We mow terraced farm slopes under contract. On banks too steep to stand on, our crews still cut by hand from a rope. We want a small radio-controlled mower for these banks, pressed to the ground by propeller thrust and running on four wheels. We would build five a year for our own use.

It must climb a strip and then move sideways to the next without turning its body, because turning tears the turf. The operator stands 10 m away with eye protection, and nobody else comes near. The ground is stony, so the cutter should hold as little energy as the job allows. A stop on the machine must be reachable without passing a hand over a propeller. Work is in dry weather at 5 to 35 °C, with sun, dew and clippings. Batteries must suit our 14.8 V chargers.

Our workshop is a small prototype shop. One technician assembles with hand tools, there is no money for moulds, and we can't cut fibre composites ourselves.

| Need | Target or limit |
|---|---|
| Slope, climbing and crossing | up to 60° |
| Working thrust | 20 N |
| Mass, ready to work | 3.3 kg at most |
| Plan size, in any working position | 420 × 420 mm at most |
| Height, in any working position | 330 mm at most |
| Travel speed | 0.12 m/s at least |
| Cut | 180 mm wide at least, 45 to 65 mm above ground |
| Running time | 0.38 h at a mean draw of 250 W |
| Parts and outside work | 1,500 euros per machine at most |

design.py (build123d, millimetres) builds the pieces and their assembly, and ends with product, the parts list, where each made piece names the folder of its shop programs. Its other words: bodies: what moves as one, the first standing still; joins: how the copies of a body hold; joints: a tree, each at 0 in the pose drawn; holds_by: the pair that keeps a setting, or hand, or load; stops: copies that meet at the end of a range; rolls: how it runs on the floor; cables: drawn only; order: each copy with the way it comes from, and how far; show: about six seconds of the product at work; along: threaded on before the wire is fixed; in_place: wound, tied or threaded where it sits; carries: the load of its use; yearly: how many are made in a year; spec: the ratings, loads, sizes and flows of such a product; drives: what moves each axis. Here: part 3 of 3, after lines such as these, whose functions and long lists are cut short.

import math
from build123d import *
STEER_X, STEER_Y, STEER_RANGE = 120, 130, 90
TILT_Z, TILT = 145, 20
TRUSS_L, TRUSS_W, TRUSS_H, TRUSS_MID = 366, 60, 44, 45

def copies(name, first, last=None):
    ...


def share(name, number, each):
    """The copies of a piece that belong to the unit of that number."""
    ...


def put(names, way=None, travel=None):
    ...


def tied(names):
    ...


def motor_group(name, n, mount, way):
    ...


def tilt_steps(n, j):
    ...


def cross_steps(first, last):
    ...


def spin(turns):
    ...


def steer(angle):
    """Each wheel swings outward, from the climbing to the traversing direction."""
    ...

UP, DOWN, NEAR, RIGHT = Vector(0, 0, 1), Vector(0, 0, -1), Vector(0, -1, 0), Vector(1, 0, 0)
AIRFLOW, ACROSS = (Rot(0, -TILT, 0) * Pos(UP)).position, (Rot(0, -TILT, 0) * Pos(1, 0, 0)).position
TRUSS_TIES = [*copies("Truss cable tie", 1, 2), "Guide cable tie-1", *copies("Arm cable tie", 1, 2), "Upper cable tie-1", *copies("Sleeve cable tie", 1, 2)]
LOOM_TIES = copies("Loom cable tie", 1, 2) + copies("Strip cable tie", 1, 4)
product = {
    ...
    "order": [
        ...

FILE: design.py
        tied(copies("Servo cable tie", 1, 4) + copies("Lead cable tie", 1, 4)),
        *tilt_steps(1, -1), *tilt_steps(2, 1), tied(LOOM_TIES),
        put(["Box cover-1"], UP, 45), put(copies("Cover screw", 1, 4), DOWN, 15),  # once all ten servos are plugged in
        put(copies("Lower truss tube", 1, 2), NEAR, TRUSS_L),
        put(copies("Socket bolt", 1, 4), AIRFLOW, 25),
        *[{"put": share("Socket nut", n, 2), "path": [list(AIRFLOW * -8), [0, 60 * j, 0]]} for n, j in ((1, -1), (2, 1))],
        motor_group("lower motor", 1, "Motor seat-1", AIRFLOW), {"put": ["@lower motor"], "path": [list(AIRFLOW * -27), list(ACROSS * 120)]},
        put(copies("Seat bolt", 1, 4), AIRFLOW, 20), put(copies("Seat nut", 1, 4), -AIRFLOW, 10),
        put(["Propeller spacer-1"], AIRFLOW, 20), put(["Lower propeller-1"], AIRFLOW, 20), put(copies("Long hub screw", 1, 2), AIRFLOW, 12),
        put(["X plate-2"], -NEAR, 15), *cross_steps(5, 6),
        motor_group("upper motor", 2, "Motor seat-2", AIRFLOW),
        {"group": "upper deck", "steps": [put(["@upper motor"]), put(copies("Truss tube", 1, 2), -AIRFLOW, 15),
                                          put(copies("Seat bolt", 5, 8), -AIRFLOW, 20), put(copies("Seat nut", 5, 8), AIRFLOW, 10)]},
        put(["@upper deck"], NEAR, TRUSS_L), *cross_steps(7, 8), put(["X plate-1"], NEAR, 15), *cross_steps(1, 4),
        put(["Lead sleeve-1"], AIRFLOW, 10), tied(TRUSS_TIES),
        put(["Upper propeller-1"], AIRFLOW, 20), put(share("Hub screw", 1, 2), AIRFLOW, 12),
        put(["Cord head-1"], DOWN, 15), put(share("Hub screw", 2, 2), DOWN, 15),
        {"put": ["Cutting cord-1"], "in_place": "threaded"},
        {"put": ["Battery-1"], "path": [[0, 0, 21], [12.5, 0, 0], [0, -280, 0]]}, tied(["Battery strap-1"]),
    ],
    "show": [
        {"move": {**spin(2), "tilt": 2 * TILT}, "seconds": 1.5},
        {"move": {**spin(6), "roll": 240}, "seconds": 1.5, "steady": True},
        {"move": {**spin(9), **steer(STEER_RANGE), "tilt": TILT}, "seconds": 1.2, "steady": True},
        {"move": {**spin(12), **steer(0), "tilt": 0}, "seconds": 1.2, "steady": True},
        {"move": {**spin(16), "roll": 0}, "seconds": 1.5, "steady": True},
    ],
    # The propellers blow upward, so their 20 N press the robot onto the slope
    "carries": [{"on": ["Motor base-1", "Motor base-2"], "newtons": 20, "way": list(-AIRFLOW)}],
    "spec": {"grams": 3200, "volts": 14.8, "watts": 250, "run_hours": 0.38, "use": "outdoor"},
}
